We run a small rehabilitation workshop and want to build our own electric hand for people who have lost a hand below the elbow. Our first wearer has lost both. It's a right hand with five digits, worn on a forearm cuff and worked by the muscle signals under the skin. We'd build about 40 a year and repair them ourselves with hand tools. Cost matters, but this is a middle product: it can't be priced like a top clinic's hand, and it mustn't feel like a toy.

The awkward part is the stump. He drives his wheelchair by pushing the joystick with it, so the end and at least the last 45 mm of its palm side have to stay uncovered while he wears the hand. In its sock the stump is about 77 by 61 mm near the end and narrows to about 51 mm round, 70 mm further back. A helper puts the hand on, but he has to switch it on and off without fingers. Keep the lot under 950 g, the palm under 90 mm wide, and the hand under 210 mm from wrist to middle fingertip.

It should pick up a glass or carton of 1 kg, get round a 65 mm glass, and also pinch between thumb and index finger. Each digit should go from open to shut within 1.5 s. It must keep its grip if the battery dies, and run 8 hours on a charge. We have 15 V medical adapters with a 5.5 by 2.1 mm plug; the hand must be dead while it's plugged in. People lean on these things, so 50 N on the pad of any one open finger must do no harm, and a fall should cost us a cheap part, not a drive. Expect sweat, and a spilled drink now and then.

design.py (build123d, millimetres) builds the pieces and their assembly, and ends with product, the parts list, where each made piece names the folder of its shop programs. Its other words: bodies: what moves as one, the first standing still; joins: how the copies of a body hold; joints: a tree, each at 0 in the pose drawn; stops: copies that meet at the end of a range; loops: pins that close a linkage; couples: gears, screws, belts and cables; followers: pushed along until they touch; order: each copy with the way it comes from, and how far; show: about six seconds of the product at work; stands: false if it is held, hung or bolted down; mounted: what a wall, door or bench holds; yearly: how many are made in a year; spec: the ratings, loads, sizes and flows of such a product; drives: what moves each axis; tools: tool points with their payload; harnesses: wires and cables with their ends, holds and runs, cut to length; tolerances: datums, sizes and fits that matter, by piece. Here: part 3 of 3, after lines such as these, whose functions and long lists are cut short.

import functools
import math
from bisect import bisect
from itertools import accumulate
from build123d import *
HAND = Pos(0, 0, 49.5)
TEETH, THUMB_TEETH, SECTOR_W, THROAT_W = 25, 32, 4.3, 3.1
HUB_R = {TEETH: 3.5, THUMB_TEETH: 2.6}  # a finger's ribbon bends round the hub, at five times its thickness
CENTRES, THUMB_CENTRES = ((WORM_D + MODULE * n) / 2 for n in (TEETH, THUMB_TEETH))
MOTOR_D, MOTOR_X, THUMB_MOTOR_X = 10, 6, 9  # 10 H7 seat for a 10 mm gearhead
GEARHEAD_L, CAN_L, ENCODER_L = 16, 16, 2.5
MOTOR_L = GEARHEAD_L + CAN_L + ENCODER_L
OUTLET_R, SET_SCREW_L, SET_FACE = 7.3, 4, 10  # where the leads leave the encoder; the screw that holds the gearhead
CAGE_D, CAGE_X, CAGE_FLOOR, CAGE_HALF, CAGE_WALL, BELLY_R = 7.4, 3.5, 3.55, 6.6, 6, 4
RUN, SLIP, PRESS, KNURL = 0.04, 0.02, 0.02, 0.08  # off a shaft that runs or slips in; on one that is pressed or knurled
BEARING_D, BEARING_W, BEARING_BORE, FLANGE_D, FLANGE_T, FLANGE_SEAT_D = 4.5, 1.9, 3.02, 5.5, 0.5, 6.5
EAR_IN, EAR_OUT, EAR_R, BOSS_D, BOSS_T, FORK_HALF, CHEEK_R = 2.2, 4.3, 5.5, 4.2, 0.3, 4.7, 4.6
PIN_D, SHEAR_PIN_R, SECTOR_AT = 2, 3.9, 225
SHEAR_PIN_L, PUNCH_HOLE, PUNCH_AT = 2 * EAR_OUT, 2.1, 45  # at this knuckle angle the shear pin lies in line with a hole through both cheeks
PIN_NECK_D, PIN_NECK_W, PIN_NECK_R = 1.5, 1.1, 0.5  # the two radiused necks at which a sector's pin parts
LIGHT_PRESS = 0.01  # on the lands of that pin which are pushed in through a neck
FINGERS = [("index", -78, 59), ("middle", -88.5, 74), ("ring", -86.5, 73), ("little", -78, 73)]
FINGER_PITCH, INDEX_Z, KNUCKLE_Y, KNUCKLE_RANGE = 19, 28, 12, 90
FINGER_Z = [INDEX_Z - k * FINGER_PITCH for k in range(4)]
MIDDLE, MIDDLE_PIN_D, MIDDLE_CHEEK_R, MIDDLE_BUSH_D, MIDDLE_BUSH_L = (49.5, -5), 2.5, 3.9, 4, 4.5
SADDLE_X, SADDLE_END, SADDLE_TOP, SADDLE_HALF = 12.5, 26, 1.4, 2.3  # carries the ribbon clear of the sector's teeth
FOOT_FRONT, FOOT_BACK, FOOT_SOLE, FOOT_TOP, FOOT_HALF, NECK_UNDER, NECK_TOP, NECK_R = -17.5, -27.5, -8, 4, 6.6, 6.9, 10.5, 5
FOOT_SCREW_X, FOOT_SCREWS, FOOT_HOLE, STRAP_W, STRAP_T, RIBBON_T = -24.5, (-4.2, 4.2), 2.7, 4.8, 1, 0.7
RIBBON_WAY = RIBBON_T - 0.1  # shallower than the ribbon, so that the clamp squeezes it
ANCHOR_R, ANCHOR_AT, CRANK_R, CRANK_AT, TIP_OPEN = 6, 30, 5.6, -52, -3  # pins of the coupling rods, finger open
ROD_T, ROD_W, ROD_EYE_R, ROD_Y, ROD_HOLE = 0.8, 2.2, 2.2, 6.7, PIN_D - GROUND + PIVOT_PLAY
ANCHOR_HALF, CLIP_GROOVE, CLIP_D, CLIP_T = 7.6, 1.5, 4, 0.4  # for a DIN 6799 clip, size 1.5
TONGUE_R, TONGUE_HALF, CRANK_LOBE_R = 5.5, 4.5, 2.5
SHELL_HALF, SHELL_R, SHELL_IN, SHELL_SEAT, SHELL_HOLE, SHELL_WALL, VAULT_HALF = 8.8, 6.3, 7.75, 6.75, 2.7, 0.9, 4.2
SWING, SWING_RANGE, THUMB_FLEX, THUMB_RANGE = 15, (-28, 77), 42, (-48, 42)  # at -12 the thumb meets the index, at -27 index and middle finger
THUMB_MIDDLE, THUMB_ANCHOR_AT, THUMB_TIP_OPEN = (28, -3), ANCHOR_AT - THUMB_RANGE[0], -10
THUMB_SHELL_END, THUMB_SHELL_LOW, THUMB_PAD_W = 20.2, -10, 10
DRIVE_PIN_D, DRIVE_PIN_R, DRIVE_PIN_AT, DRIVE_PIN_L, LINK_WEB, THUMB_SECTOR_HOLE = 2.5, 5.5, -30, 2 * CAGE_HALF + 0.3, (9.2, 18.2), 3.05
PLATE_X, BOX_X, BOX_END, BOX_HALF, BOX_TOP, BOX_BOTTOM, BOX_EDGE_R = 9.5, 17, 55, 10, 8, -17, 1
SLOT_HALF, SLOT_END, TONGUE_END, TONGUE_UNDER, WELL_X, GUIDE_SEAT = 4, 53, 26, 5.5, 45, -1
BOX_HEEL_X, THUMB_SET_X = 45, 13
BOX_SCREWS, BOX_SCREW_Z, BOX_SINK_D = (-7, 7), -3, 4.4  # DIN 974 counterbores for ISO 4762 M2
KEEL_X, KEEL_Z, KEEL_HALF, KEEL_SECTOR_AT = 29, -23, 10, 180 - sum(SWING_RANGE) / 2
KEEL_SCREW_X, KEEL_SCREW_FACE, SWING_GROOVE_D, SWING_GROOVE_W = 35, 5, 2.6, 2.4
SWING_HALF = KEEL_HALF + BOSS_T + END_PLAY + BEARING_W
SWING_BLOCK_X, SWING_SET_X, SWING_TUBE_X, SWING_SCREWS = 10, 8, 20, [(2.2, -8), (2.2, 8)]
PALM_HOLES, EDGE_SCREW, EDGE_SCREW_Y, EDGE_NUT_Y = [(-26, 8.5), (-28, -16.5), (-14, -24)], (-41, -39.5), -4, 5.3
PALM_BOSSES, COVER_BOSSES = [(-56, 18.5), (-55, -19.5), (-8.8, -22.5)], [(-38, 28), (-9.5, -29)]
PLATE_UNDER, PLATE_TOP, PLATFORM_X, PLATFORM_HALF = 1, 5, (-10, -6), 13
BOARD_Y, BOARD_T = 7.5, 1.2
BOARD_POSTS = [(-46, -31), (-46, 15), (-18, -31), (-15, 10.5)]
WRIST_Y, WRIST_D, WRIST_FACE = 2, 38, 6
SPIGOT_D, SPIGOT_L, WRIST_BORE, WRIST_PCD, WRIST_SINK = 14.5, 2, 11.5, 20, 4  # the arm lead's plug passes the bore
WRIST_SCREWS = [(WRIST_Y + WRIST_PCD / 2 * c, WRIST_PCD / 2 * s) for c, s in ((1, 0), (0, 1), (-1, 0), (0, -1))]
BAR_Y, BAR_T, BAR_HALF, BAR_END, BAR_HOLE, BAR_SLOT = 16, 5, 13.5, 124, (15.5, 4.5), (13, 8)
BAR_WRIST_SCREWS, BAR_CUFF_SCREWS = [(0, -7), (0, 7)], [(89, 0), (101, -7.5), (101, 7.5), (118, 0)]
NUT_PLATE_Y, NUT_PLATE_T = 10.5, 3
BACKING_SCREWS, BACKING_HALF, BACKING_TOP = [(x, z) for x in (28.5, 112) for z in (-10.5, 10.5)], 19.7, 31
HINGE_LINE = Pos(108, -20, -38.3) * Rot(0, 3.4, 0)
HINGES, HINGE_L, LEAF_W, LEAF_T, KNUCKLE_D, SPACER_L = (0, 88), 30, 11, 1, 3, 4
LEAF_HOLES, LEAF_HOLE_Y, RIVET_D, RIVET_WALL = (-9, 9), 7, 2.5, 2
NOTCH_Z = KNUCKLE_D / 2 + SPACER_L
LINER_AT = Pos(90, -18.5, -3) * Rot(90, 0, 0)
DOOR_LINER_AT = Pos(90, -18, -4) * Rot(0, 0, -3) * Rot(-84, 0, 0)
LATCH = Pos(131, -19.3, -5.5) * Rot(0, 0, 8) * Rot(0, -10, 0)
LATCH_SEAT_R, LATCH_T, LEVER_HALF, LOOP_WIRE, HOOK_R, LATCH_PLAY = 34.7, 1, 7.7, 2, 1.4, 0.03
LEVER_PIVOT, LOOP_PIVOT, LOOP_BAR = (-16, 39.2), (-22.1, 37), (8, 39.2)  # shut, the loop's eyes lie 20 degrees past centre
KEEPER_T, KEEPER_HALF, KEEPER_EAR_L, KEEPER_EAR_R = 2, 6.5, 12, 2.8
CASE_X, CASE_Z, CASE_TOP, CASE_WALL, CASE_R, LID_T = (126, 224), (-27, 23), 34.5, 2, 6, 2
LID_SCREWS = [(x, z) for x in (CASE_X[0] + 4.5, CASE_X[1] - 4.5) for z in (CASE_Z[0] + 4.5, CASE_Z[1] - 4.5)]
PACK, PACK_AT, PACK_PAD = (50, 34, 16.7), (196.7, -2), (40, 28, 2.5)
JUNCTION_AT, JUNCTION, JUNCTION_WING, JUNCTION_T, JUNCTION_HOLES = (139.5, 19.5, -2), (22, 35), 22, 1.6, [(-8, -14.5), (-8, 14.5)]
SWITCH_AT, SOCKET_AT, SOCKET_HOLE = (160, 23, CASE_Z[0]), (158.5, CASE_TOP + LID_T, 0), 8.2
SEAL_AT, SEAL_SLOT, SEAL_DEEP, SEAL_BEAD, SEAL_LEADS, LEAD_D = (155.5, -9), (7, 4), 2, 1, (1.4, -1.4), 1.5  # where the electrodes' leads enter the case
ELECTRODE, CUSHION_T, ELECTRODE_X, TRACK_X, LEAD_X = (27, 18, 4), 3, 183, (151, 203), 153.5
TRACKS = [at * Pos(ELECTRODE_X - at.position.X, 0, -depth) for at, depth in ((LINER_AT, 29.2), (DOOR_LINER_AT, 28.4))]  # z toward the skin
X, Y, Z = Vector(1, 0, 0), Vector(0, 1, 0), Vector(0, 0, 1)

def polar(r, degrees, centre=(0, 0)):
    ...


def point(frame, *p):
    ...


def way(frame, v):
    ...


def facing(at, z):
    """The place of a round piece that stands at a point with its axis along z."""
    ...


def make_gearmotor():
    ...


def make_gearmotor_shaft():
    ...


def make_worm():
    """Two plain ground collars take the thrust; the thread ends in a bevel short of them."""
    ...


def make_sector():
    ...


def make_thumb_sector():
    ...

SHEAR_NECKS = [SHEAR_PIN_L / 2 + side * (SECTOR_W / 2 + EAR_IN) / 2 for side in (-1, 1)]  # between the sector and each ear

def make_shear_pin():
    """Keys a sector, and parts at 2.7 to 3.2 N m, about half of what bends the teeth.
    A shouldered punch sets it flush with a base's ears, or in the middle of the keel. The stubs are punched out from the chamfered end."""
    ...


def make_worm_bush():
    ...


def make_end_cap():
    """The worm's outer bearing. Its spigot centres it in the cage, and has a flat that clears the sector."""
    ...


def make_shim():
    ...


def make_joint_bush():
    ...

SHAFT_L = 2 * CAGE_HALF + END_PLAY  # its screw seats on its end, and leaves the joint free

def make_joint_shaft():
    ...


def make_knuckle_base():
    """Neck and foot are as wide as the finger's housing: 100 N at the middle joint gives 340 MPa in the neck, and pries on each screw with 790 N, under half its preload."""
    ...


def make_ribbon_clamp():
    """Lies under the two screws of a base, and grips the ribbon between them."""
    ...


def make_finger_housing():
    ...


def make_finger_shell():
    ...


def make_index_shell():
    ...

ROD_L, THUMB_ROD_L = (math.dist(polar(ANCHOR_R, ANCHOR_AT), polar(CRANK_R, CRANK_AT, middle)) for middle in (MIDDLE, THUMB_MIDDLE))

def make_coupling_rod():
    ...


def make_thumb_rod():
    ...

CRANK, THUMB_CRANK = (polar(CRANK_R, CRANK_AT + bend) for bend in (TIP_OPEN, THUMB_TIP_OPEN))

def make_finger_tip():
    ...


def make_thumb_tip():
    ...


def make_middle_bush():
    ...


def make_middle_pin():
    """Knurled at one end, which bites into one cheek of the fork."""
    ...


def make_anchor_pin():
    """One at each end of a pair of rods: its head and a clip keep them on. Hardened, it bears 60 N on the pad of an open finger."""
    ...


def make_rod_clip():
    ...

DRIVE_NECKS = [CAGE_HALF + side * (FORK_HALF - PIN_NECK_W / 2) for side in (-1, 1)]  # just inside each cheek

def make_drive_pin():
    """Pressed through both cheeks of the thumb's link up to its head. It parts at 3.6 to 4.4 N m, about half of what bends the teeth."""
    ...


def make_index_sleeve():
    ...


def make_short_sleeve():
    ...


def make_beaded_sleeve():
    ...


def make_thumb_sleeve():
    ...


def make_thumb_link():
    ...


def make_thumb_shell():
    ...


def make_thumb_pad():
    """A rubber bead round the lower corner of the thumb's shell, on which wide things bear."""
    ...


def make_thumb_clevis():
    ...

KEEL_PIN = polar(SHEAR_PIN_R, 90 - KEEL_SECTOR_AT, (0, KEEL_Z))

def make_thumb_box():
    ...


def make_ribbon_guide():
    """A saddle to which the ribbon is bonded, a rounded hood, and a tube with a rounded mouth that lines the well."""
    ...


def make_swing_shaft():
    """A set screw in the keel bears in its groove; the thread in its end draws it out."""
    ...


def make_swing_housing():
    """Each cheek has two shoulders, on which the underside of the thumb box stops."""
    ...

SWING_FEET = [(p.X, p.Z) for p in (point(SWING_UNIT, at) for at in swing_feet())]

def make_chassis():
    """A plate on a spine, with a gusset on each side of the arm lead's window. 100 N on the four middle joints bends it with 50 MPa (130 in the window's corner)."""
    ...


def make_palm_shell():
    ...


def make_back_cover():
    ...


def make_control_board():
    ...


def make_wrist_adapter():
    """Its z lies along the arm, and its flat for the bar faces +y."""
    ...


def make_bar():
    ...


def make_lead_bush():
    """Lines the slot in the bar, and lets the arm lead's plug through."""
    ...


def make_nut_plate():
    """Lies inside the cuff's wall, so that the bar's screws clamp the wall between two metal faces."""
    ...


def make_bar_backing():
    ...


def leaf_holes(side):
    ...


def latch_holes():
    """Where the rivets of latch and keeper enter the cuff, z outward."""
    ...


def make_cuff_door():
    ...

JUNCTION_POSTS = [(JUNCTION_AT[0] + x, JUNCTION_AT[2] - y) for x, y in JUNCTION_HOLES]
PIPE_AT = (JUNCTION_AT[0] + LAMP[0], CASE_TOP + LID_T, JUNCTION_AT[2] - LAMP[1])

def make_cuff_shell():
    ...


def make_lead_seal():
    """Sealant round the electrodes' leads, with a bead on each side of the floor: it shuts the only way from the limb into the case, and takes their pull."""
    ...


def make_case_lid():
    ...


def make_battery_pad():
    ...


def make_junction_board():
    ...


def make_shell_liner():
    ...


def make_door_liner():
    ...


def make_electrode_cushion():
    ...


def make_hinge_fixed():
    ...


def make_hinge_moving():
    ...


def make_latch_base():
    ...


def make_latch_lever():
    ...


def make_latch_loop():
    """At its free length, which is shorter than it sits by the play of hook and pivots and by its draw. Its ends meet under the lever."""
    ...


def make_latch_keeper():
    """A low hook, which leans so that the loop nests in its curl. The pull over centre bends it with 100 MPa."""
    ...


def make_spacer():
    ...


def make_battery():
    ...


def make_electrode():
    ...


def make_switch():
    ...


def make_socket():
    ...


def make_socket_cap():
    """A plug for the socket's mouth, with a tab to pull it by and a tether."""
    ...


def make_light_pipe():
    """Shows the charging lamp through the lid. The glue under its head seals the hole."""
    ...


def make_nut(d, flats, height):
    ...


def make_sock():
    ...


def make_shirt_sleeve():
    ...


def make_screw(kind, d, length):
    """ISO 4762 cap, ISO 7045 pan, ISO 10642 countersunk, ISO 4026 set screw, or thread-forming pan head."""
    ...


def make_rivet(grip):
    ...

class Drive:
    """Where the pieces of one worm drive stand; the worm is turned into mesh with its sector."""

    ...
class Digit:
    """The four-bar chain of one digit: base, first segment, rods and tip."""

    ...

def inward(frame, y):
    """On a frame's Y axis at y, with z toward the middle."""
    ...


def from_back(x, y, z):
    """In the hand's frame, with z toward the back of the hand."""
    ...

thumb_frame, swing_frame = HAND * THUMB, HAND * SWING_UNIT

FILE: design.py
fingers = [Digit(name, HAND * Plane((x, KNUCKLE_Y, z), -X, Y).location, flex, MIDDLE, ANCHOR_AT, CRANK, ROD_L) for (name, x, flex), z in zip(FINGERS, FINGER_Z)]
thumb = Digit("thumb", thumb_frame * Rot(0, 0, 180), THUMB_FLEX, THUMB_MIDDLE, THUMB_ANCHOR_AT, THUMB_CRANK, THUMB_ROD_L)
digits = [*fingers, thumb]
drives = [*[Drive(f.first, TEETH, SECTOR_AT + f.flex) for f in fingers],
          Drive(thumb_frame, THUMB_TEETH, 180 + THUMB_FLEX - DRIVE_PIN_AT, THUMB_MOTOR_X),
          Drive(swing_frame, TEETH, 90 + SWING + KEEL_SECTOR_AT)]
drives[5].motor *= Rot(0, 0, 135)  # its leads leave clear of the chassis's spine
bearings = [inward(d.first, side * CAGE_HALF) for d in digits for side in (-1, 1)]
bearings += [inward(swing_frame, side * (SWING_HALF - BEARING_W)) * Rot(180, 0, 0) for side in (-1, 1)]  # flanges inside: the keel shuts them in
motor_screws = [*[f.first * facing((SADDLE_X, 0, -CENTRES), Z) for f in fingers], thumb_frame * facing((THUMB_SET_X, 0, -THUMB_CENTRES), Y), swing_frame * facing((SWING_SET_X, 0, -CENTRES), Y)]
rod_pins = [at for d in digits for at in (d.rod, d.crank * Rot(0, 180, 0))]
hinge_holes = [HAND * at for side in (1, -1) for at in leaf_holes(side)]
switch_place, socket_place = HAND * Pos(SWITCH_AT) * Rot(180, 0, 0), from_back(*SOCKET_AT)

if __name__ == "__main__":
    base, housing, shell, tip, rod, thumb_rod, bush = make_knuckle_base(), make_finger_housing(), make_finger_shell(), make_finger_tip(), make_coupling_rod(), make_thumb_rod(), make_middle_bush()
    motor, output, worm, gear, worm_bush = make_gearmotor(), make_gearmotor_shaft(), make_worm(), make_sector(), make_worm_bush()
    shim, cap, joint_bush, shaft, beaded, clamp = make_shim(), make_end_cap(), make_joint_bush(), make_joint_shaft(), make_beaded_sleeve(), make_ribbon_clamp()
    leaf, door_leaf, spacer, long_rivet, rivet, keeper_rivet = make_hinge_fixed(), make_hinge_moving(), make_spacer(), make_rivet(7), make_rivet(3), make_rivet(4)
    shear_pin, anchor_pin, clip, middle_pin, electrode, cushion = make_shear_pin(), make_anchor_pin(), make_rod_clip(), make_middle_pin(), make_electrode(), make_electrode_cushion()
    m16x5, m2x4, m2x6, m2x10, m25x18 = make_screw("cap", 1.6, 5), make_screw("pan", 2, 4), make_screw("pan", 2, 6), make_screw("cap", 2, 10), make_screw("cap", 2.5, 18)
    set_screw = make_screw("set", 2, SET_SCREW_L)
    m3x10, m3x12, m4x10, m4x12, tapping = make_screw("sunk", 3, 10), make_screw("cap", 3, 12), make_screw("sunk", 4, 10), make_screw("sunk", 4, 12), make_screw("tapping", 2.2, 9.5)
    assembly = Compound(children=[
        HAND * make_chassis(),  # Chassis-1
        HAND * make_palm_shell(),  # Palm shell-1
        HAND * make_back_cover(),  # Back cover-1
        from_back(0, BOARD_Y, 0) * make_control_board(),  # Control board-1
        *[f.base * base for f in fingers],  # Knuckle base
        *[f.first * housing for f in fingers],  # Finger housing
        fingers[0].first * make_index_shell(),  # Index shell-1
        *[f.first * shell for f in fingers[1:]],  # Finger shell
        *[f.tip * tip for f in fingers],  # Finger tip
        fingers[0].tip * make_index_sleeve(),  # Index sleeve-1
        fingers[1].tip * make_short_sleeve(),  # Short sleeve-1
        *[f.tip * beaded for f in fingers[2:]],  # Beaded sleeve
        *[inward(f.rod, ROD_T / 2) * Pos(0, 0, side * (ROD_Y + ROD_T / 2)) * rod for f in fingers for side in (1, -1)],  # Coupling rod
        swing_frame * make_swing_housing(),  # Swing housing-1
        thumb_frame * make_thumb_box(),  # Thumb box-1
        thumb_frame * make_ribbon_guide(),  # Ribbon guide-1
        thumb_frame * make_thumb_clevis(),  # Thumb clevis-1
        thumb.first * make_thumb_link(),  # Thumb link-1
        thumb.first * make_thumb_shell(),  # Thumb shell-1
        inward(thumb.first, THUMB_PAD_W / 2) * make_thumb_pad(),  # Thumb pad-1
        thumb.tip * make_thumb_tip(),  # Thumb tip-1
        thumb.tip * make_thumb_sleeve(),  # Thumb sleeve-1
        *[inward(thumb.rod, ROD_T / 2) * Pos(0, 0, side * (ROD_Y + ROD_T / 2)) * thumb_rod for side in (1, -1)],  # Thumb rod
        *[d.motor * motor for d in drives],  # Gearmotor
        *[d.output * output for d in drives],  # Gearmotor shaft
        *[d.worm * worm for d in drives],  # Worm
        *[d.sector * gear for d in drives if d.teeth == TEETH],  # Sector
        drives[4].sector * make_thumb_sector(),  # Thumb sector-1
        *[at * Pos(0, 0, (MOTOR_D - RUN) / 2 + SET_SCREW_L) * set_screw for at in motor_screws],  # Motor screw
        *[d.bush * worm_bush for d in drives],  # Worm bush
        *[d.shim * shim for d in drives],  # Shim
        *[d.cap * cap for d in drives],  # End cap
        *[at * m16x5 for d in drives for at in d.screws],  # Cap screw
        *[at * joint_bush for at in bearings],  # Joint bush
        *[inward(d.base, SHAFT_L / 2) * shaft for d in digits],  # Joint shaft
        *[inward(d.base, SHAFT_L / 2) * Pos(0, 0, SHAFT_L) * m2x4 for d in digits],  # Shaft screw
        inward(swing_frame, -SWING_HALF) * make_swing_shaft(),  # Swing shaft-1
        thumb_frame * facing((KEEL_SCREW_X, SWING_GROOVE_D / 2 + SET_SCREW_L, KEEL_Z), Y) * set_screw,  # Keel screw-1
        *[d.sector * Pos(SHEAR_PIN_R, 0, -SHEAR_PIN_L / 2) * shear_pin for d in drives if d.teeth == TEETH],  # Shear pin
        drives[4].sector * Pos(DRIVE_PIN_R, 0, -CAGE_HALF) * make_drive_pin(),  # Drive pin-1
        *[inward(at, -ANCHOR_HALF) * anchor_pin for at in rod_pins],  # Anchor pin
        *[inward(at, ANCHOR_HALF + CLIP_T) * clip for at in rod_pins],  # Rod clip
        *[inward(d.tip, SHELL_HALF) * middle_pin for d in digits],  # Middle pin
        *[inward(d.tip, side * TONGUE_HALF) * bush for d in digits for side in (-1, 1)],  # Middle bush
        *[f.base * Pos(FOOT_SCREW_X, 0, FOOT_TOP) * clamp for f in fingers],  # Ribbon clamp
        *[f.base * Pos(FOOT_SCREW_X, y, FOOT_TOP + STRAP_T) * m25x18 for f in fingers for y in FOOT_SCREWS],  # Base screw
        *[thumb_frame * facing((PLATE_X + 2, y, BOX_SCREW_Z), -X) * m2x10 for y in BOX_SCREWS],  # Clevis screw
        *[from_back(x, PLATE_TOP, z) * m3x10 for x, z in SWING_FEET],  # Swing screw
        *[from_back(x, PLATE_TOP, z) * tapping for x, z in PALM_BOSSES],  # Palm screw
        *[from_back(x, BOARD_Y + BOARD_T, z) * m2x6 for x, z in BOARD_POSTS],  # Board screw
        *[from_back(x, PLATE_TOP + 2.5, z) * m2x6 for x, z in COVER_BOSSES],  # Cover screw
        from_back(EDGE_SCREW[0], EDGE_NUT_Y, EDGE_SCREW[1]) * Rot(0, 0, 30) * make_nut(2.5, 5, 2),  # Edge nut-1
        HAND * facing((EDGE_SCREW[0], EDGE_SCREW_Y, EDGE_SCREW[1]), -Y) * make_screw("cap", 2.5, 12),  # Edge screw-1
        HAND * Pos(0, WRIST_Y, 0) * Rot(0, 90, 0) * make_wrist_adapter(),  # Wrist adapter-1
        *[HAND * facing((WRIST_FACE - WRIST_SINK, y, z), X) * m3x12 for y, z in WRIST_SCREWS],  # Wrist screw
        HAND * make_bar(),  # Bar-1
        from_back(BAR_HOLE[0], BAR_Y, BAR_HOLE[1]) * make_lead_bush(),  # Lead bush-1
        *[from_back(x, BAR_Y + BAR_T, z) * m4x12 for x, z in BAR_WRIST_SCREWS],  # Bar screw
        *[from_back(x, BAR_Y + BAR_T, z) * m4x10 for x, z in BAR_CUFF_SCREWS],  # Cuff screw
        from_back(0, NUT_PLATE_Y, 0) * make_nut_plate(),  # Nut plate-1
        HAND * make_bar_backing(),  # Bar backing-1
        *[from_back(x, BAR_Y + BAR_T + 2, z) * m2x6 for x, z in BACKING_SCREWS],  # Backing screw
        HAND * make_cuff_shell(),  # Cuff shell-1
        HAND * make_cuff_door(),  # Cuff door-1
        HAND * LINER_AT * make_shell_liner(),  # Shell liner-1
        HAND * DOOR_LINER_AT * make_door_liner(),  # Door liner-1
        *[HAND * HINGE_LINE * Pos(x, 0, 0) * leaf for x in HINGES],  # Hinge leaf
        *[HAND * HINGE_LINE * Pos(x, 0, 0) * door_leaf for x in HINGES],  # Door leaf
        *[at * Pos(0, 0, KNUCKLE_D / 2) * spacer for at in hinge_holes],  # Hinge spacer
        *[at * Pos(0, 0, NOTCH_Z + RIVET_WALL) * long_rivet for at in hinge_holes],  # Hinge rivet
        HAND * LATCH * make_latch_base(),  # Latch base-1
        HAND * LATCH * make_latch_lever(),  # Latch lever-1
        HAND * LATCH * make_latch_loop(),  # Latch loop-1
        HAND * LATCH * make_latch_keeper(),  # Latch keeper-1
        *[HAND * at * Pos(0, 0, LATCH_T) * rivet for at in latch_holes()[:2]],  # Latch rivet
        *[HAND * at * Pos(0, 0, KEEPER_T) * keeper_rivet for at in latch_holes()[2:]],  # Keeper rivet
        from_back(PACK_AT[0], BAR_Y, PACK_AT[1]) * make_battery(),  # Battery-1
        *[HAND * at * cushion for at in TRACKS],  # Electrode cushion
        *[HAND * at * Pos(0, 0, CUSHION_T) * electrode for at in TRACKS],  # Electrode
        from_back(*JUNCTION_AT) * make_junction_board(),  # Junction board-1
        *[from_back(x, JUNCTION_AT[1] + JUNCTION_T, z) * tapping for x, z in JUNCTION_POSTS],  # Junction screw
        switch_place * make_switch(),  # Power switch-1
        socket_place * make_socket(),  # Charging socket-1
        socket_place * Pos(0, 0, -LID_T - 4) * make_nut(8, 13, 4),  # Socket nut-1
        socket_place * make_socket_cap(),  # Socket cap-1
        HAND * make_lead_seal(),  # Lead seal-1
        HAND * make_case_lid(),  # Case lid-1
        from_back(*PIPE_AT) * make_light_pipe(),  # Light pipe-1
        from_back(PACK_AT[0], CASE_TOP - PACK_PAD[2], PACK_AT[1]) * make_battery_pad(),  # Battery pad-1
        *[from_back(x, CASE_TOP + LID_T, z) * tapping for x, z in LID_SCREWS],  # Lid screw
        HAND * make_sock(),  # Stump sock-1
        HAND * make_shirt_sleeve(),  # Shirt sleeve-1
    ])


# ---------------------------------------------------------------- product

def made(material, finish, *names):
    return {name: {"folder": name.lower().replace(" ", "_"), "material": material, "finish": finish} for name in names}


def copies(name, *numbers):
    return [f"{name}-{n}" for n in numbers]


def pair(name, n):
    return copies(name, 2 * n - 1, 2 * n)


GEARMOTOR = "coreless DC gear motor 10 mm: motor 10 x 16, 7.4 V 2.5 W, 3 ohm, 32000 rpm, planetary 64:1, 0.137 N m peak at 1.36 A, with magnetic encoder and suppression capacitor"
HINGE, DRAW_LATCH = "stainless butt hinge 30 x 22", "stainless over-centre draw latch 50 x 15 with spring wire loop"
STEEL = {"material": "stainless steel 304", "finish": "stainless steel"}
pieces = {
    **made("aluminium 6061-T6", "aluminium", "Chassis", "Wrist adapter"),
    **made("aluminium 7075-T6", "aluminium", "Knuckle base", "Thumb clevis", "Bar"),
    **made("aluminium 7075-T6", "#1c1d21 anodised", "Finger housing", "Thumb link", "Thumb box", "Swing housing"),
    **made("PA12", "#17181b plastic", "Palm shell", "Back cover", "Bar backing"),
    **made("PA12", "#26282e plastic", "Index shell", "Finger shell", "Thumb shell", "Finger tip", "Thumb tip", "Ribbon guide"),
    **made("PA12", "#20242b plastic", "Cuff shell", "Cuff door", "Case lid"),
    **made("PA12", "white plastic", "Lead bush"),
    **made("silicone", "#aab3c8 translucent silicone", "Index sleeve", "Short sleeve", "Beaded sleeve", "Thumb sleeve"),
    **made("spring steel", "blackened steel", "Coupling rod", "Thumb rod"),
    **made("alloy steel 42CrMo4", "steel", "Worm"),
    **made("alloy steel 42CrMo4", "blackened steel", "Anchor pin"),
    **made("brass C360", "brass", "Shear pin"),
    **made("brass C360", "blackened brass", "Drive pin"),
    **made("rubber EPDM", "black rubber", "Thumb pad"),
    **made("phosphor bronze", "bronze", "Sector", "Thumb sector", "End cap"),
    **made("phosphor bronze", "bronze", "Joint bush", "Worm bush", "Middle bush"),
    **made("stainless steel 304", "stainless steel", "Shim", "Ribbon clamp", "Nut plate"),
    **made("stainless steel 303", "stainless steel", "Joint shaft", "Swing shaft", "Middle pin"),
    **made("foam", "black foam", "Shell liner", "Door liner", "Battery pad", "Electrode cushion"),
    **made("FR4", "green plastic", "Control board", "Junction board"),
    "Gearmotor": {"bought": GEARMOTOR, "finish": "steel", "grams": 11},
    "Gearmotor shaft": {"bought": GEARMOTOR, "finish": "steel", "grams": 0.4},
    **{name: {"bought": HINGE, **STEEL} for name in ("Hinge leaf", "Door leaf")},
    **{name: {"bought": DRAW_LATCH, **STEEL} for name in ("Latch base", "Latch lever")},
    "Latch loop": {"bought": DRAW_LATCH, "material": "stainless spring steel 301", "finish": "stainless steel", "flexible": True},
    "Latch keeper": {"bought": "stainless keeper hook for a draw latch, 13 x 2", **STEEL},
    "Hinge spacer": {"bought": "hexagon spacer 4.5 x 4, bore 2.6", **STEEL},
    "Battery": {"bought": "lithium polymer battery 2S 7.4 V 1.1 Ah 10 C, with protection, balancer and thermistor", "finish": "blue plastic", "grams": 56},
    "Electrode": {"bought": "surface EMG sensor 27 x 18 x 4 with amplifier, 3.3 V", "finish": "grey plastic", "grams": 3},
    "Power switch": {"bought": "snap-in rocker switch 21 x 15, 10 A", "material": "PA6", "finish": "black plastic", "grams": 4},
    "Socket cap": {"bought": "tethered silicone sealing cap for a 5.5 x 2.1 socket", "material": "silicone", "finish": "black rubber"},
    "Light pipe": {"bought": "headed panel light pipe 2.8 x 14, for a 3 mm hole", "material": "PC", "finish": "clear"},
    "Lead seal": {"bought": "neutral-cure RTV silicone sealant", "material": "silicone", "finish": "black rubber"},
    "Stump sock": {"bought": "short knitted stump sock, 120 long, as worn", "material": "fabric", "finish": "#232848 fabric", "grams": 11, "prop": True},
    "Shirt sleeve": {"bought": "knitted sleeve of the wearer's shirt, as worn", "material": "fabric", "finish": "#232848 fabric", "grams": 3, "prop": True},
    **{name: {"bought": size} for name, size in {
        "Cap screw": "ISO4762 M1.6x5", "Shaft screw": "ISO7045 M2x4", "Board screw": "ISO7045 M2x6", "Cover screw": "ISO7045 M2x6", "Backing screw": "ISO7045 M2x6",
        "Clevis screw": "ISO4762 M2x10", "Base screw": "ISO4762 M2.5x18", "Edge screw": "ISO4762 M2.5x12", "Wrist screw": "ISO4762 M3x12",
        "Swing screw": "ISO10642 M3x10", "Bar screw": "ISO10642 M4x12", "Cuff screw": "ISO10642 M4x10",
        "Palm screw": "TAPPING 2.2x9.5", "Junction screw": "TAPPING 2.2x9.5", "Lid screw": "TAPPING 2.2x9.5", "Edge nut": "ISO4032 M2.5",
        "Keel screw": "ISO4026 M2x4", "Motor screw": "ISO4026 M2x4", "Rod clip": "DIN6799 1.5",
        "Hinge rivet": "RIVET 2.5x7", "Latch rivet": "RIVET 2.5x3", "Keeper rivet": "RIVET 2.5x4", "Charging socket": "JACK 5.5x2.1", "Socket nut": "ISO4035 M8x1"}.items()},
}
# Screws that go into metal are set with medium thread lock, which is not listed
# Worms, sectors and bushes are run in and packed with molybdenum disulphide grease, which is not listed
# Socket cap screws are class 12.9. The base screws are tightened to 1 N m (2 kN), the cap screws to 0.25 N m (0.8 kN).
pieces["Edge screw"]["finish"] = "stainless steel"  # A2-70
DRIVE_NAMES = [f.name for f in fingers] + ["thumb", "swing"]
bodies, joins, joints, stops, loops, couples, order = {"frame": []}, [], [], [], [], [], []


def hinge(name, on, moves, frame, axis, **more):
    joints.append({"name": name, "type": "hinge", "on": on, "moves": moves, "at": frame.position, "axis": way(frame, axis), **more})


def put(names, frame, direction, travel):
    return {"put": [names] if isinstance(names, str) else names, "from": way(frame, direction), "travel": travel}


def group(name, first, *steps):
    return {"group": name, "steps": [{"put": [first] if isinstance(first, str) else first}, *steps]}


def drive_pieces(n):
    return [f"{name}-{n}" for name in ("Gearmotor", "Motor screw", "Worm bush", "Shim", "End cap")] + pair("Cap screw", n)


def drive_steps(n):
    axis = drives[n - 1].axis
    return [put(f"Worm bush-{n}", axis, -Z, 15), put([f"Gearmotor-{n}", f"Gearmotor shaft-{n}"], axis, Z, 60), put(f"Motor screw-{n}", motor_screws[n - 1], Z, 12),
            put(f"Worm-{n}", axis, -Z, 15), put(f"Shim-{n}", axis, -Z, 10), put(f"End cap-{n}", axis, -Z, 10), put(pair("Cap screw", n), axis, -Z, 10)]


def bearing_steps(n):
    """The bushes are pressed while the fork is empty, and a block backs its cheeks."""
    return [put(f"Joint bush-{k}", bearings[k - 1], -Z, 5) for k in (2 * n - 1, 2 * n)]


def electrode_steps(n):
    return [put(f"{name}-{n}", TRACKS[n - 1], Z, 15) for name in ("Electrode cushion", "Electrode")]


def pin_steps(k):
    return [put(f"Anchor pin-{k}", rod_pins[k - 1], -Y, 20), put(f"Rod clip-{k}", rod_pins[k - 1], -X, 5)]


def joint_steps(n):
    base, rods = digits[n - 1].base, RODS[n - 1]
    return [put(f"Joint shaft-{n}", base, Y, 20), put(f"Shaft screw-{n}", base, -Y, 10), put(rods[0], base, -Y, 6), put(rods[1], base, Y, 6), *pin_steps(2 * n - 1)]


def tip_steps(n):
    """The thumb's tip lies against the palm, and gets its sleeve beforehand."""
    d = digits[n - 1]
    cover = [put(SLEEVES[n - 1], d.tip, X, 50)]
    early, late = (cover, []) if d is thumb else ([], cover)
    return [put(SHELLS[n - 1], d.first, X, 24 if d is thumb else 46),
            group(f"{d.name} tip", TIPS[n - 1], put(f"Middle bush-{2 * n - 1}", d.tip, -Y, 6), put(f"Middle bush-{2 * n}", d.tip, Y, 6), *early),
            put(f"@{d.name} tip", d.first, X, 14), put(f"Middle pin-{n}", d.base, Y, 22), *pin_steps(2 * n), *late]


SLEEVES = ["Index sleeve-1", "Short sleeve-1", "Beaded sleeve-1", "Beaded sleeve-2", "Thumb sleeve-1"]
SHELLS = ["Index shell-1", *copies("Finger shell", 1, 2, 3), "Thumb shell-1"]
TIPS, LINKS = [*copies("Finger tip", 1, 2, 3, 4), "Thumb tip-1"], [*copies("Finger housing", 1, 2, 3, 4), "Thumb link-1"]
BASES, RODS = [*copies("Knuckle base", 1, 2, 3, 4), "Thumb clevis-1"], [*[pair("Coupling rod", n) for n in (1, 2, 3, 4)], pair("Thumb rod", 1)]
# Thumb and index meet: the thumb leaves the palm once the index is open, and the index shuts onto the thumb's box once the thumb is open and swung aside.
SEQUENCE = {"thumb": {"after": {"index": -fingers[0].flex}}, "index": {"after": {"thumb": THUMB_RANGE[0] - THUMB_FLEX, "swing": SWING_RANGE[1] - SWING}}}

hinge("swing", "frame", "thumb box", swing_frame, -Y, range=[limit - SWING for limit in SWING_RANGE])
bodies["thumb box"] = ["Thumb box-1", "Thumb clevis-1", "Ribbon guide-1", "Sector-5", "Shear pin-5", "Swing shaft-1", "Keel screw-1", "Joint shaft-5", "Shaft screw-5", "Anchor pin-9", "Rod clip-9",
                       *pair("Clevis screw", 1), *drive_pieces(5)]
for n, d in enumerate(digits, 1):
    root, first, end, rods = "thumb box" if d is thumb else "frame", f"{d.name} first", f"{d.name} tip", f"{d.name} rods"
    bodies[first] = [LINKS[n - 1], SHELLS[n - 1], f"Middle pin-{n}", *pair("Joint bush", n), *(["Thumb sector-1", "Drive pin-1", "Thumb pad-1"] if d is thumb else drive_pieces(n))]
    bodies[end], bodies[rods] = [TIPS[n - 1], SLEEVES[n - 1], f"Anchor pin-{2 * n}", f"Rod clip-{2 * n}", *pair("Middle bush", n)], RODS[n - 1]  # two separate rods that move alike
    limits = THUMB_RANGE if d is thumb else (0, KNUCKLE_RANGE)
    hinge(d.name, root, first, d.base, Y, range=[limit - d.flex for limit in limits], **SEQUENCE.get(d.name, {}))
    stops.append({"joint": d.name, "at": limits[0] - d.flex, "between": [LINKS[n - 1], f"Anchor pin-{2 * n - 1}"]})
    hinge(f"{d.name} middle joint", first, end, d.tip, Y)
    hinge(f"{d.name} rod", root, rods, d.rod, Y)
    loops.append({"between": [rods, end], "at": d.crank.position, "axis": way(d.crank, Y)})
    joins += [[f"Middle pin-{n}", LINKS[n - 1], "press"], [SLEEVES[n - 1], TIPS[n - 1], "press"],
              *[[name, TIPS[n - 1], "press"] for name in pair("Middle bush", n)]]

SECTORS, MOTOR_SEATS = [*copies("Sector", 1, 2, 3, 4), "Thumb sector-1", "Sector-5"], [*LINKS[:4], "Thumb clevis-1", "Swing housing-1"]
for n, (name, d, carrier) in enumerate(zip(DRIVE_NAMES, drives, [f"{f.name} first" for f in fingers] + ["thumb box", "frame"]), 1):
    bodies[f"{name} worm"] = [f"Worm-{n}", f"Gearmotor shaft-{n}"]
    hinge(f"{name} worm", carrier, f"{name} worm", d.axis, Z)
    couples.append({"follows": f"{name} worm", "drive": name, "ratio": -d.teeth, "between": [f"Worm-{n}", SECTORS[n - 1]]})
    joins += [[f"Worm bush-{n}", MOTOR_SEATS[n - 1], "press"], *[[ring, [*LINKS, "Swing housing-1"][n - 1], "press"] for ring in pair("Joint bush", n)]]
joins += [*[[f"Shear pin-{n}", seat, "press"] for n, seat in enumerate([*BASES[:4], "Thumb box-1"], 1)], *[[f"Shear pin-{n}", f"Sector-{n}", "press"] for n in range(1, 6)],
          ["Drive pin-1", "Thumb link-1", "press"], ["Drive pin-1", "Thumb sector-1", "press"], ["Ribbon guide-1", "Thumb box-1", "glue"], ["Thumb pad-1", "Thumb shell-1", "glue"],
          ["Power switch-1", "Cuff shell-1", "snap"], ["Shell liner-1", "Cuff shell-1", "glue"], ["Door liner-1", "Cuff door-1", "glue"],
          *[[f"Electrode cushion-{n}", other, "glue"] for n, half in enumerate(("Cuff shell-1", "Cuff door-1"), 1) for other in (half, f"Electrode-{n}")],
          ["Lead bush-1", "Bar-1", "glue"], ["Battery pad-1", "Case lid-1", "glue"], ["Socket cap-1", "Case lid-1", "snap"], ["Light pipe-1", "Case lid-1", "glue"]]

bodies["door"] = ["Cuff door-1", "Door liner-1", "Electrode cushion-2", "Electrode-2", "Latch base-1", *pair("Door leaf", 1), *pair("Latch rivet", 1), *copies("Hinge spacer", 5, 6, 7, 8), *copies("Hinge rivet", 5, 6, 7, 8)]
bodies["latch lever"], bodies["latch loop"] = ["Latch lever-1"], ["Latch loop-1"]
hinge("door", "frame", "door", HAND * HINGE_LINE, X, range=[0, 90], after={"latch": -100}, holds_by="hand")
hinge("latch", "door", "latch lever", HAND * LATCH * Pos(0, *LEVER_PIVOT), X, range=[-100, 0], holds_by=["Latch loop-1", "Latch keeper-1"])
hinge("loop", "latch lever", "latch loop", HAND * LATCH * Pos(0, *LOOP_PIVOT), X, range=[-10, 160])

order += [{"put": ["Chassis-1"]},
          group("swing unit", "Swing housing-1", *drive_steps(6), *bearing_steps(6)), put("@swing unit", HAND, -Y, 30), put(pair("Swing screw", 1), HAND, Y, 15),
          put("Palm shell-1", HAND, -Y, 40), put(copies("Palm screw", 1, 2, 3), HAND, Y, 15),
          group("thumb", "Thumb clevis-1", *drive_steps(5), put("Thumb box-1", thumb_frame, X, 40), put(pair("Clevis screw", 1), thumb_frame, -X, 30),
                put("Ribbon guide-1", thumb_frame, Z, 30), put("Sector-5", thumb_frame, -Z, 15), put("Shear pin-5", thumb_frame, X, 30),
                put("Thumb sector-1", thumb_frame, Z, 20), group("thumb link", "Thumb link-1", *bearing_steps(5)), put("@thumb link", thumb_frame, -X, 20), put("Drive pin-1", thumb_frame, Y, 20),
                *joint_steps(5)),
          put("@thumb", swing_frame, Z, 40), put("Swing shaft-1", swing_frame, -Y, 30), put("Keel screw-1", thumb_frame, Y, 15), *tip_steps(5), put("Thumb pad-1", thumb.first, Y, 20)]
for n, f in enumerate(fingers, 1):
    order += [group(f.name, LINKS[n - 1], *bearing_steps(n), *drive_steps(n),
                    group(f"{f.name} base", BASES[n - 1], put(f"Sector-{n}", f.base, X, 20), put(f"Shear pin-{n}", f.base, Y, 12)),
                    {"put": [f"@{f.name} base"], "path": [way(f.first, Z) * 1.3, way(f.first, X) * -25]},
                    *joint_steps(n), *tip_steps(n)),
              put(f"@{f.name}", HAND, -X, 50), put(f"Ribbon clamp-{n}", HAND, Y, 15), put(pair("Base screw", n), HAND, Y, 25)]
order += [put("Wrist adapter-1", HAND, X, 20), put(copies("Wrist screw", 1, 2, 3, 4), HAND, X, 20), put("Control board-1", HAND, Y, 25), put(copies("Board screw", 1, 2, 3, 4), HAND, Y, 20),
          group("cuff", "Cuff shell-1", put("Nut plate-1", HAND, -Y, 12), put("Bar-1", HAND, Y, 20), put(copies("Cuff screw", 1, 2, 3, 4), HAND, Y, 20), put("Lead bush-1", HAND, Y, 10),
                put("Shell liner-1", HAND, -Y, 60), *electrode_steps(1),
                put("Stump sock-1", HAND, -Y, 80), put("Shirt sleeve-1", HAND, -Y, 80),  # they come with the wearer's arm, through the open door
                group("door", "Cuff door-1", put(["Latch base-1", "Latch lever-1", "Latch loop-1"], HAND, -Y, 30),
                      *[put(f"Latch rivet-{n}", latch_holes()[n - 1], -Z, 10) for n in (1, 2)], put("Door liner-1", HAND, Y, 40), *electrode_steps(2)),
                put("@door", HAND, -Y, 60), put(copies("Hinge spacer", *range(1, 9)), HINGE_LINE, -Z, 15),
                *[put([f"Hinge leaf-{n}", f"Door leaf-{n}"], HINGE_LINE, -Z, 15) for n in (1, 2)], put(copies("Hinge rivet", *range(1, 9)), HINGE_LINE, -Z, 15),
                {"put": ["Latch keeper-1"], "turn": {"at": point(HAND * LATCH, 0, *LOOP_BAR), "axis": way(LATCH, X), "angle": 100}, "path": [way(LATCH, Z) * -1.6, way(LATCH, Y) * 25]},
                *[put(f"Keeper rivet-{n}", at, Z, 10) for n, at in enumerate(latch_holes()[2:], 1)]),
          put("@cuff", HAND, X, 40), put(pair("Bar screw", 1), HAND, Y, 20), put("Power switch-1", HAND, -Z, 25),
          put("Junction board-1", HAND, Y, 25), put(pair("Junction screw", 1), HAND, Y, 25), {"put": ["Lead seal-1"], "in_place": "poured"}, put("Battery-1", HAND, Y, 25),
          group("back cover", "Back cover-1", put("Edge nut-1", HAND, Z, 10)), put("@back cover", HAND, Y, 35), put(pair("Cover screw", 1), HAND, Y, 30), put("Edge screw-1", HAND, -Y, 16),
          put("Bar backing-1", HAND, Y, 20), put(copies("Backing screw", 1, 2, 3, 4), HAND, Y, 20),
          group("lid", "Case lid-1", put("Charging socket-1", HAND, Y, 20), put("Socket nut-1", HAND, -Y, 15), put("Socket cap-1", HAND, Y, 10), put("Light pipe-1", HAND, Y, 20), put("Battery pad-1", HAND, -Y, 10)),
          put("@lid", HAND, Y, 15), put(copies("Lid screw", 1, 2, 3, 4), HAND, Y, 15)]


def pin_limits(d, necks, lands):
    """The necks set the torque at which a pin parts, and the light lands the force that presses it in."""
    return {"features": [*[{"at": [PIN_NECK_D / 2, 0, z], "size": "js10"} for z in necks],
                         *[{"at": [(d + LIGHT_PRESS) / 2, 0, z], "size": lands} for z in (sum(necks) / 2, necks[1] + 1)]]}


SHEAR_HOLES = {"Sector": [(SHEAR_PIN_R, 0, 0)], "Thumb box": [(KEEL_X + side * (EAR_IN + 1), *KEEL_PIN) for side in (-1, 1)],
               "Knuckle base": [point(Rot(0, -SECTOR_AT, 0), SHEAR_PIN_R, side * (EAR_IN + 1), 0) for side in (-1, 1)]}


def grip(index, others):
    """The four knuckles at these angles from straight."""
    return {f.name: (index if f is fingers[0] else others) - f.flex for f in fingers}


# Supply rails
#   VBAT 7.4 V, 5 A: battery, battery lead, resettable fuse (5 A hold) on the junction board, rocker switch (it cuts all drives), interlock Q1, arm lead (two pins a pole), control board.
#   +3V3 3.3 V, 0.5 A: from the converter on the control board, for the controller, six encoders and both electrodes.
#   Charging: 15 V medical adapter (up to 30 V does no harm), capped socket in the case's lid, diode, charger U1 (8.4 V, 0.5 A, stopped by the pack's thermistor), fuse, battery.
#   While the adapter is in, Q1 cuts the hand off, and lamp D5 is lit until the pack is full.
# Motors and sensors: each motor is rated 0.48 A and limited to 1.36 A; the controller tightens two at a time (4.6 A with four more running), and the worms keep what is gained.
#   Index and swing: bridge U2, leads to J1 and J6. Middle and ring: U3, J2 and J3. Thumb and little: U4, J5 and J4. Two that tighten together never share a bridge.
#   Each motor's lead also carries its encoder's supply and two channels to the controller. The worms hold, so there are no brakes; the last tenth of the charge is kept for opening.
#   The extensor electrode (EMG1) opens, the flexor electrode (EMG2) closes, and both together change the grip. Each reaches an ADC through its own lead, the junction board and the arm lead.
ARM_NETS = ["VBAT", "VBAT", "GND", "GND", "+3V3", "GND", "EMG1", "EMG2"]
BATTERY_NETS = ["CELLS", "NTC", "GND"]


def electrode_nets(n):
    return [f"EMG{n}", "+3V3", "GND"]


def motor_nets(n):
    return [f"M{n}A", f"M{n}B", "+3V3", "GND", f"ENC{n}A", f"ENC{n}B"]


def points(frame, *places):
    return [point(frame, *p) for p in places]


def end_on(copy, by, frame, at, out, row, **more):
    return {"on": copy, "by": by, "at": point(frame, *at), "out": way(frame, out), "row": way(frame, row), **more}


def taped_to_bar(x):
    return {"by": "tape", "on": "Bar-1", "at": point(HAND, x, BAR_Y + BAR_T + 2.1, 0), "along": X}


def lead(name, after, start, end, nets, wires, amps, *runs, **holds):
    return {"name": f"{name} lead", "after": after, "ends": {"start": start, "end": end}, "holds": holds, "runs": list(runs),
            "wires": [[net, f"start.{k}", f"end.{k}", wire, current] for k, (net, wire, current) in enumerate(zip(nets, wires, amps), 1)]}


def motor_lead(n, after, wires, *runs, **holds):
    outlet = end_on(f"Gearmotor-{n}", "lead", drives[n - 1].motor, (-OUTLET_R, 0, MOTOR_L - ENCODER_L), -Z, Y, pitch=0.9)
    plug = {"board": "Control board-1", "ref": f"J{n}", "after": "Board screw-4", "keyed": "a numbered flag, and the lead's length", "fitted_in_place": n == 5}
    return lead(DRIVE_NAMES[n - 1].capitalize(), after, outlet, plug, motor_nets(n), wires, [0.48, 0.48, 0.01, 0.01, 0, 0], *runs, **holds)


def junction(ref):
    return {"board": "Junction board-1", "ref": ref}


def finger_lead(n, length):
    """A ribbon, bonded along the housing's saddle and clamped on the foot of the base; between them it rolls on the sector's hub."""
    f = fingers[n - 1]
    hold = lambda frame, *at, **more: {"at": point(frame, *at), "along": way(frame, X), "row": way(frame, Y), **more}
    knuckle = points(f.base, *[(x, 0, z) for x, z in (polar(HUB_R[TEETH] + RIBBON_T, a) for a in (10, 50, 90))], (-11, 0, 6))
    stages = [["start", 24.5, point(f.first, SADDLE_END, 0, -1), "saddle"], ["saddle", 46.5, *knuckle, "foot"], ["foot", length, "end"]]
    return motor_lead(n, f"Shaft screw-{n}", ["AWG30 orange flex"] * 6, *[{"via": via, "cover": "bonded"} for via in stages],
                      saddle=hold(f.first, SADDLE_X + 1.5, 0, SADDLE_TOP + RIBBON_T / 2 + 0.05, by="glue", on=LINKS[n - 1]),
                      foot=hold(f.base, FOOT_SCREW_X, 0, FOOT_TOP - RIBBON_WAY / 2, by=f"Ribbon clamp-{n}", after=f"Ribbon clamp-{n}"))


def electrode_lead(n, *runs, **holds):
    start = end_on(f"Electrode-{n}", "lead", HAND * TRACKS[n - 1], (-ELECTRODE[0] / 2, 0, CUSHION_T + 0.6), -X, Y, pitch=0.8)
    seal = {"by": "Lead seal-1", "after": "Lead seal-1", "at": point(HAND, SEAL_AT[0] + SEAL_LEADS[n - 1], BAR_Y + (SEAL_BEAD - SEAL_DEEP) / 2, SEAL_AT[1]), "along": Y}
    return lead(("Extensor", "Flexor")[n - 1], "Junction screw-2", start, {**junction(f"J{4 + n}"), "keyed": "a numbered flag"}, electrode_nets(n),
                [f"AWG30 {colour} flex" for colour in ("white", "red", "black")], [0, 0.01, 0.01], *[{"via": via, "cover": "twisted"} for via in runs], seal=seal, **holds)


def taped_in_cuff(half, y, z, along):
    return {"by": "tape", "on": half, "at": point(HAND, LEAD_X, y, z), "along": Vector(along).normalized()}


harnesses = [
    finger_lead(1, 35), finger_lead(2, 35), finger_lead(3, 32), finger_lead(4, 50),
    motor_lead(5, "Ribbon guide-1", ["AWG28 orange silicone"] * 6,
               {"via": ["start", 35, *points(thumb_frame, (24.5, 0, 1.2), (28.5, 0, 5.2), (33, 0, 6.4)), "hood"], "cover": "bonded"},
               {"via": ["hood", 85, *points(thumb_frame, (43, 0, 6.6), (48.3, 0, 2), (WELL_X + SLOT_HALF, 0, -12)), *points(HAND, (-17, -8, 20), (-18, 3, 20.5), (-20, 16, 18)), "end"], "cover": "bonded"},
               hood={"by": "glue", "on": "Ribbon guide-1", "at": point(thumb_frame, 38, 0, 6.4), "along": way(thumb_frame, X), "row": way(thumb_frame, Y)}),
    motor_lead(6, "Swing screw-2", ["AWG30 black silicone"] * 6, ["start", 50, *points(HAND, (-48, -4, -2), (-52.5, 3, 0), (-52, 18, 0)), "end"]),
    # The hand parts from the arm at J7, whose plug passes the wrist's bore and the bar's slot.
    lead("Arm", "Junction screw-2", {"board": "Control board-1", "ref": "J7"}, junction("J1"), ARM_NETS,
         [f"AWG24 {colour} PTFE" for colour in ("red", "red", "black", "black")] + [f"AWG28 {colour} PTFE" for colour in ("orange", "grey", "white", "blue")], [2.3] * 4 + [0.01, 0.5, 0, 0],
         {"via": ["start", 100, *points(HAND, (-20, 21, -2), (-16, 12, 0), (-10, 3, 0), (6, 2, 0), (15, 3, 2), (17, 18, BAR_HOLE[1]), (26, 25, 3)), "wrist"], "cover": "white braid"},
         ["wrist", 45, "cuff", 50, "end"], wrist=taped_to_bar(38), cuff=taped_to_bar(82)),
    lead("Battery", "Battery-1", end_on("Battery-1", "lead", HAND, (PACK_AT[0] - PACK[0] / 2, 29, -6), -X, -Z, pitch=2.5), junction("J2"), BATTERY_NETS,
         ["AWG20 red silicone", "AWG26 yellow silicone", "AWG20 black silicone"], [4.6, 0, 4.6], ["start", 30, point(HAND, 165.5, 28, 4), "end"]),
    lead("Switch", "Junction screw-2", end_on("Power switch-1", "flag", switch_place, (0, 0, -14.5), -Y, X, pitch=7), junction("J3"), ["ON", "FUSED"],
         ["AWG22 red silicone"] * 2, [4.6, 4.6], ["start", 30, "end"]),
    lead("Charging", "Junction screw-2", end_on("Charging socket-1", "solder", socket_place, (0, 0, -13), -Z, Y, pitch=4), junction("J4"), ["GND", "CHARGE"],
         ["AWG26 black silicone", "AWG26 red silicone"], [0.4, 0.4], ["start", 70, *points(HAND, (155, 19, 1), (152.5, 26, 3), (146, 32, 5), (137, 32, -2), (132, 31, 5)), "end"]),
    electrode_lead(1, ["start", 26, point(HAND, 160, 8.8, -4), "seal"], ["seal", 33, point(HAND, 153, 30, -7), "end"]),
    electrode_lead(2, ["start", 45, *points(HAND, (157, -48.5, -8), (LEAD_X, -45.5, -19)), "door"], ["door", 38, point(HAND, LEAD_X + 6, -20, -33), "shell"],
                   ["shell", 38, point(HAND, LEAD_X, 5, -18), "seal"], ["seal", 28, point(HAND, 151, 30, -4), "end"],
                   door=taped_in_cuff("Cuff door-1", -36, -31.7, (0, 0.85, -0.53)), shell=taped_in_cuff("Cuff shell-1", -7, -33, (0, 0.9, 0.43))),
]

product = {
    "name": "Myoelectric prosthetic hand on a forearm cuff",
    "yearly": 40,
    "pieces": pieces, "bodies": bodies, "joins": joins, "joints": joints, "loops": loops, "couples": couples, "order": order,
    # The slack loop lies on keeper and cuff by its weight. The helper lifts it off its hook by hand before opening the door
    "followers": [{"joint": "loop", "between": ["Latch loop-1", "Latch keeper-1", "Cuff shell-1", "Cuff door-1"], "toward": -1}],
    "stops": [{"joint": "door", "at": 0, "between": ["Cuff door-1", "Cuff shell-1"]}, *stops],
    "harnesses": harnesses,
    # Before a sector is pinned, a gauge pin stands in for the shaft and the reamer is run through sector and ears together. A shear pin has no play at any limit: play would bend its necks.
    "tolerances": {"together": [["Knuckle base", "Sector"], ["Thumb box", "Sector"], ["Thumb link", "Thumb sector"]],
                   "Shear pin": pin_limits(PIN_D, SHEAR_NECKS, "js6"), "Drive pin": pin_limits(DRIVE_PIN_D, DRIVE_NECKS, "h6"),
                   **{name: {"features": [{"at": at, "size": "H6"} for at in holes]} for name, holes in SHEAR_HOLES.items()}},
    # The gearhead gives 0.047 N m rated and 0.137 at peak; worm and thrust collar together pass 30%. 32000 rpm through 1600:1 (thumb 2048:1).
    # At peak torque two throated teeth share 159 N: 500 MPa on the flanks (300 at rated torque) and 70 MPa at the roots.
    "drives": [{"joint": name, "by": [f"Gearmotor-{n}", f"Gearmotor shaft-{n}"], "rated": 0.014 * d.teeth, "peak": 0.04 * d.teeth, "speed": round(115 * TEETH / d.teeth)}
               for n, (name, d) in enumerate(zip(DRIVE_NAMES, drives), 1)],
    # 1 kg in a whole-hand grasp: the fingers share it, or it lies on the thumb alone. That asks 0.8 N m of the thumb, which lifts it within its peak; the worm then holds it without current.
    "tools": [{"on": name, "at": point(d.tip, 20, 0, -8.8 if d is thumb else -5.2), "payload_kg": 1 if d is thumb else 0.25} for name, d in zip(SLEEVES, digits)],
    "show": [{"move": grip(0, 0), "seconds": 0.9},
             {"move": {"thumb": -90}, "seconds": 1},
             {"move": {"swing": 62}, "seconds": 0.6},
             {"move": {"swing": -42}, "seconds": 1},
             {"move": {**grip(44, 12), "middle": -25, "thumb": -69}, "seconds": 0.8},
             {"move": {**grip(0, 80), "thumb": -90, "swing": 0}, "seconds": 0.9},
             {"move": {"thumb": 0}, "seconds": 1},
             {"move": {f.name: 0 for f in fingers}, "seconds": 0.7}],
    "stands": False, "mounted": ["Cuff shell-1"],  # the wearer's forearm holds it, not a wall or bench
    "spec": {"grams": 780, "volts": 7.4, "run_hours": 8},
}
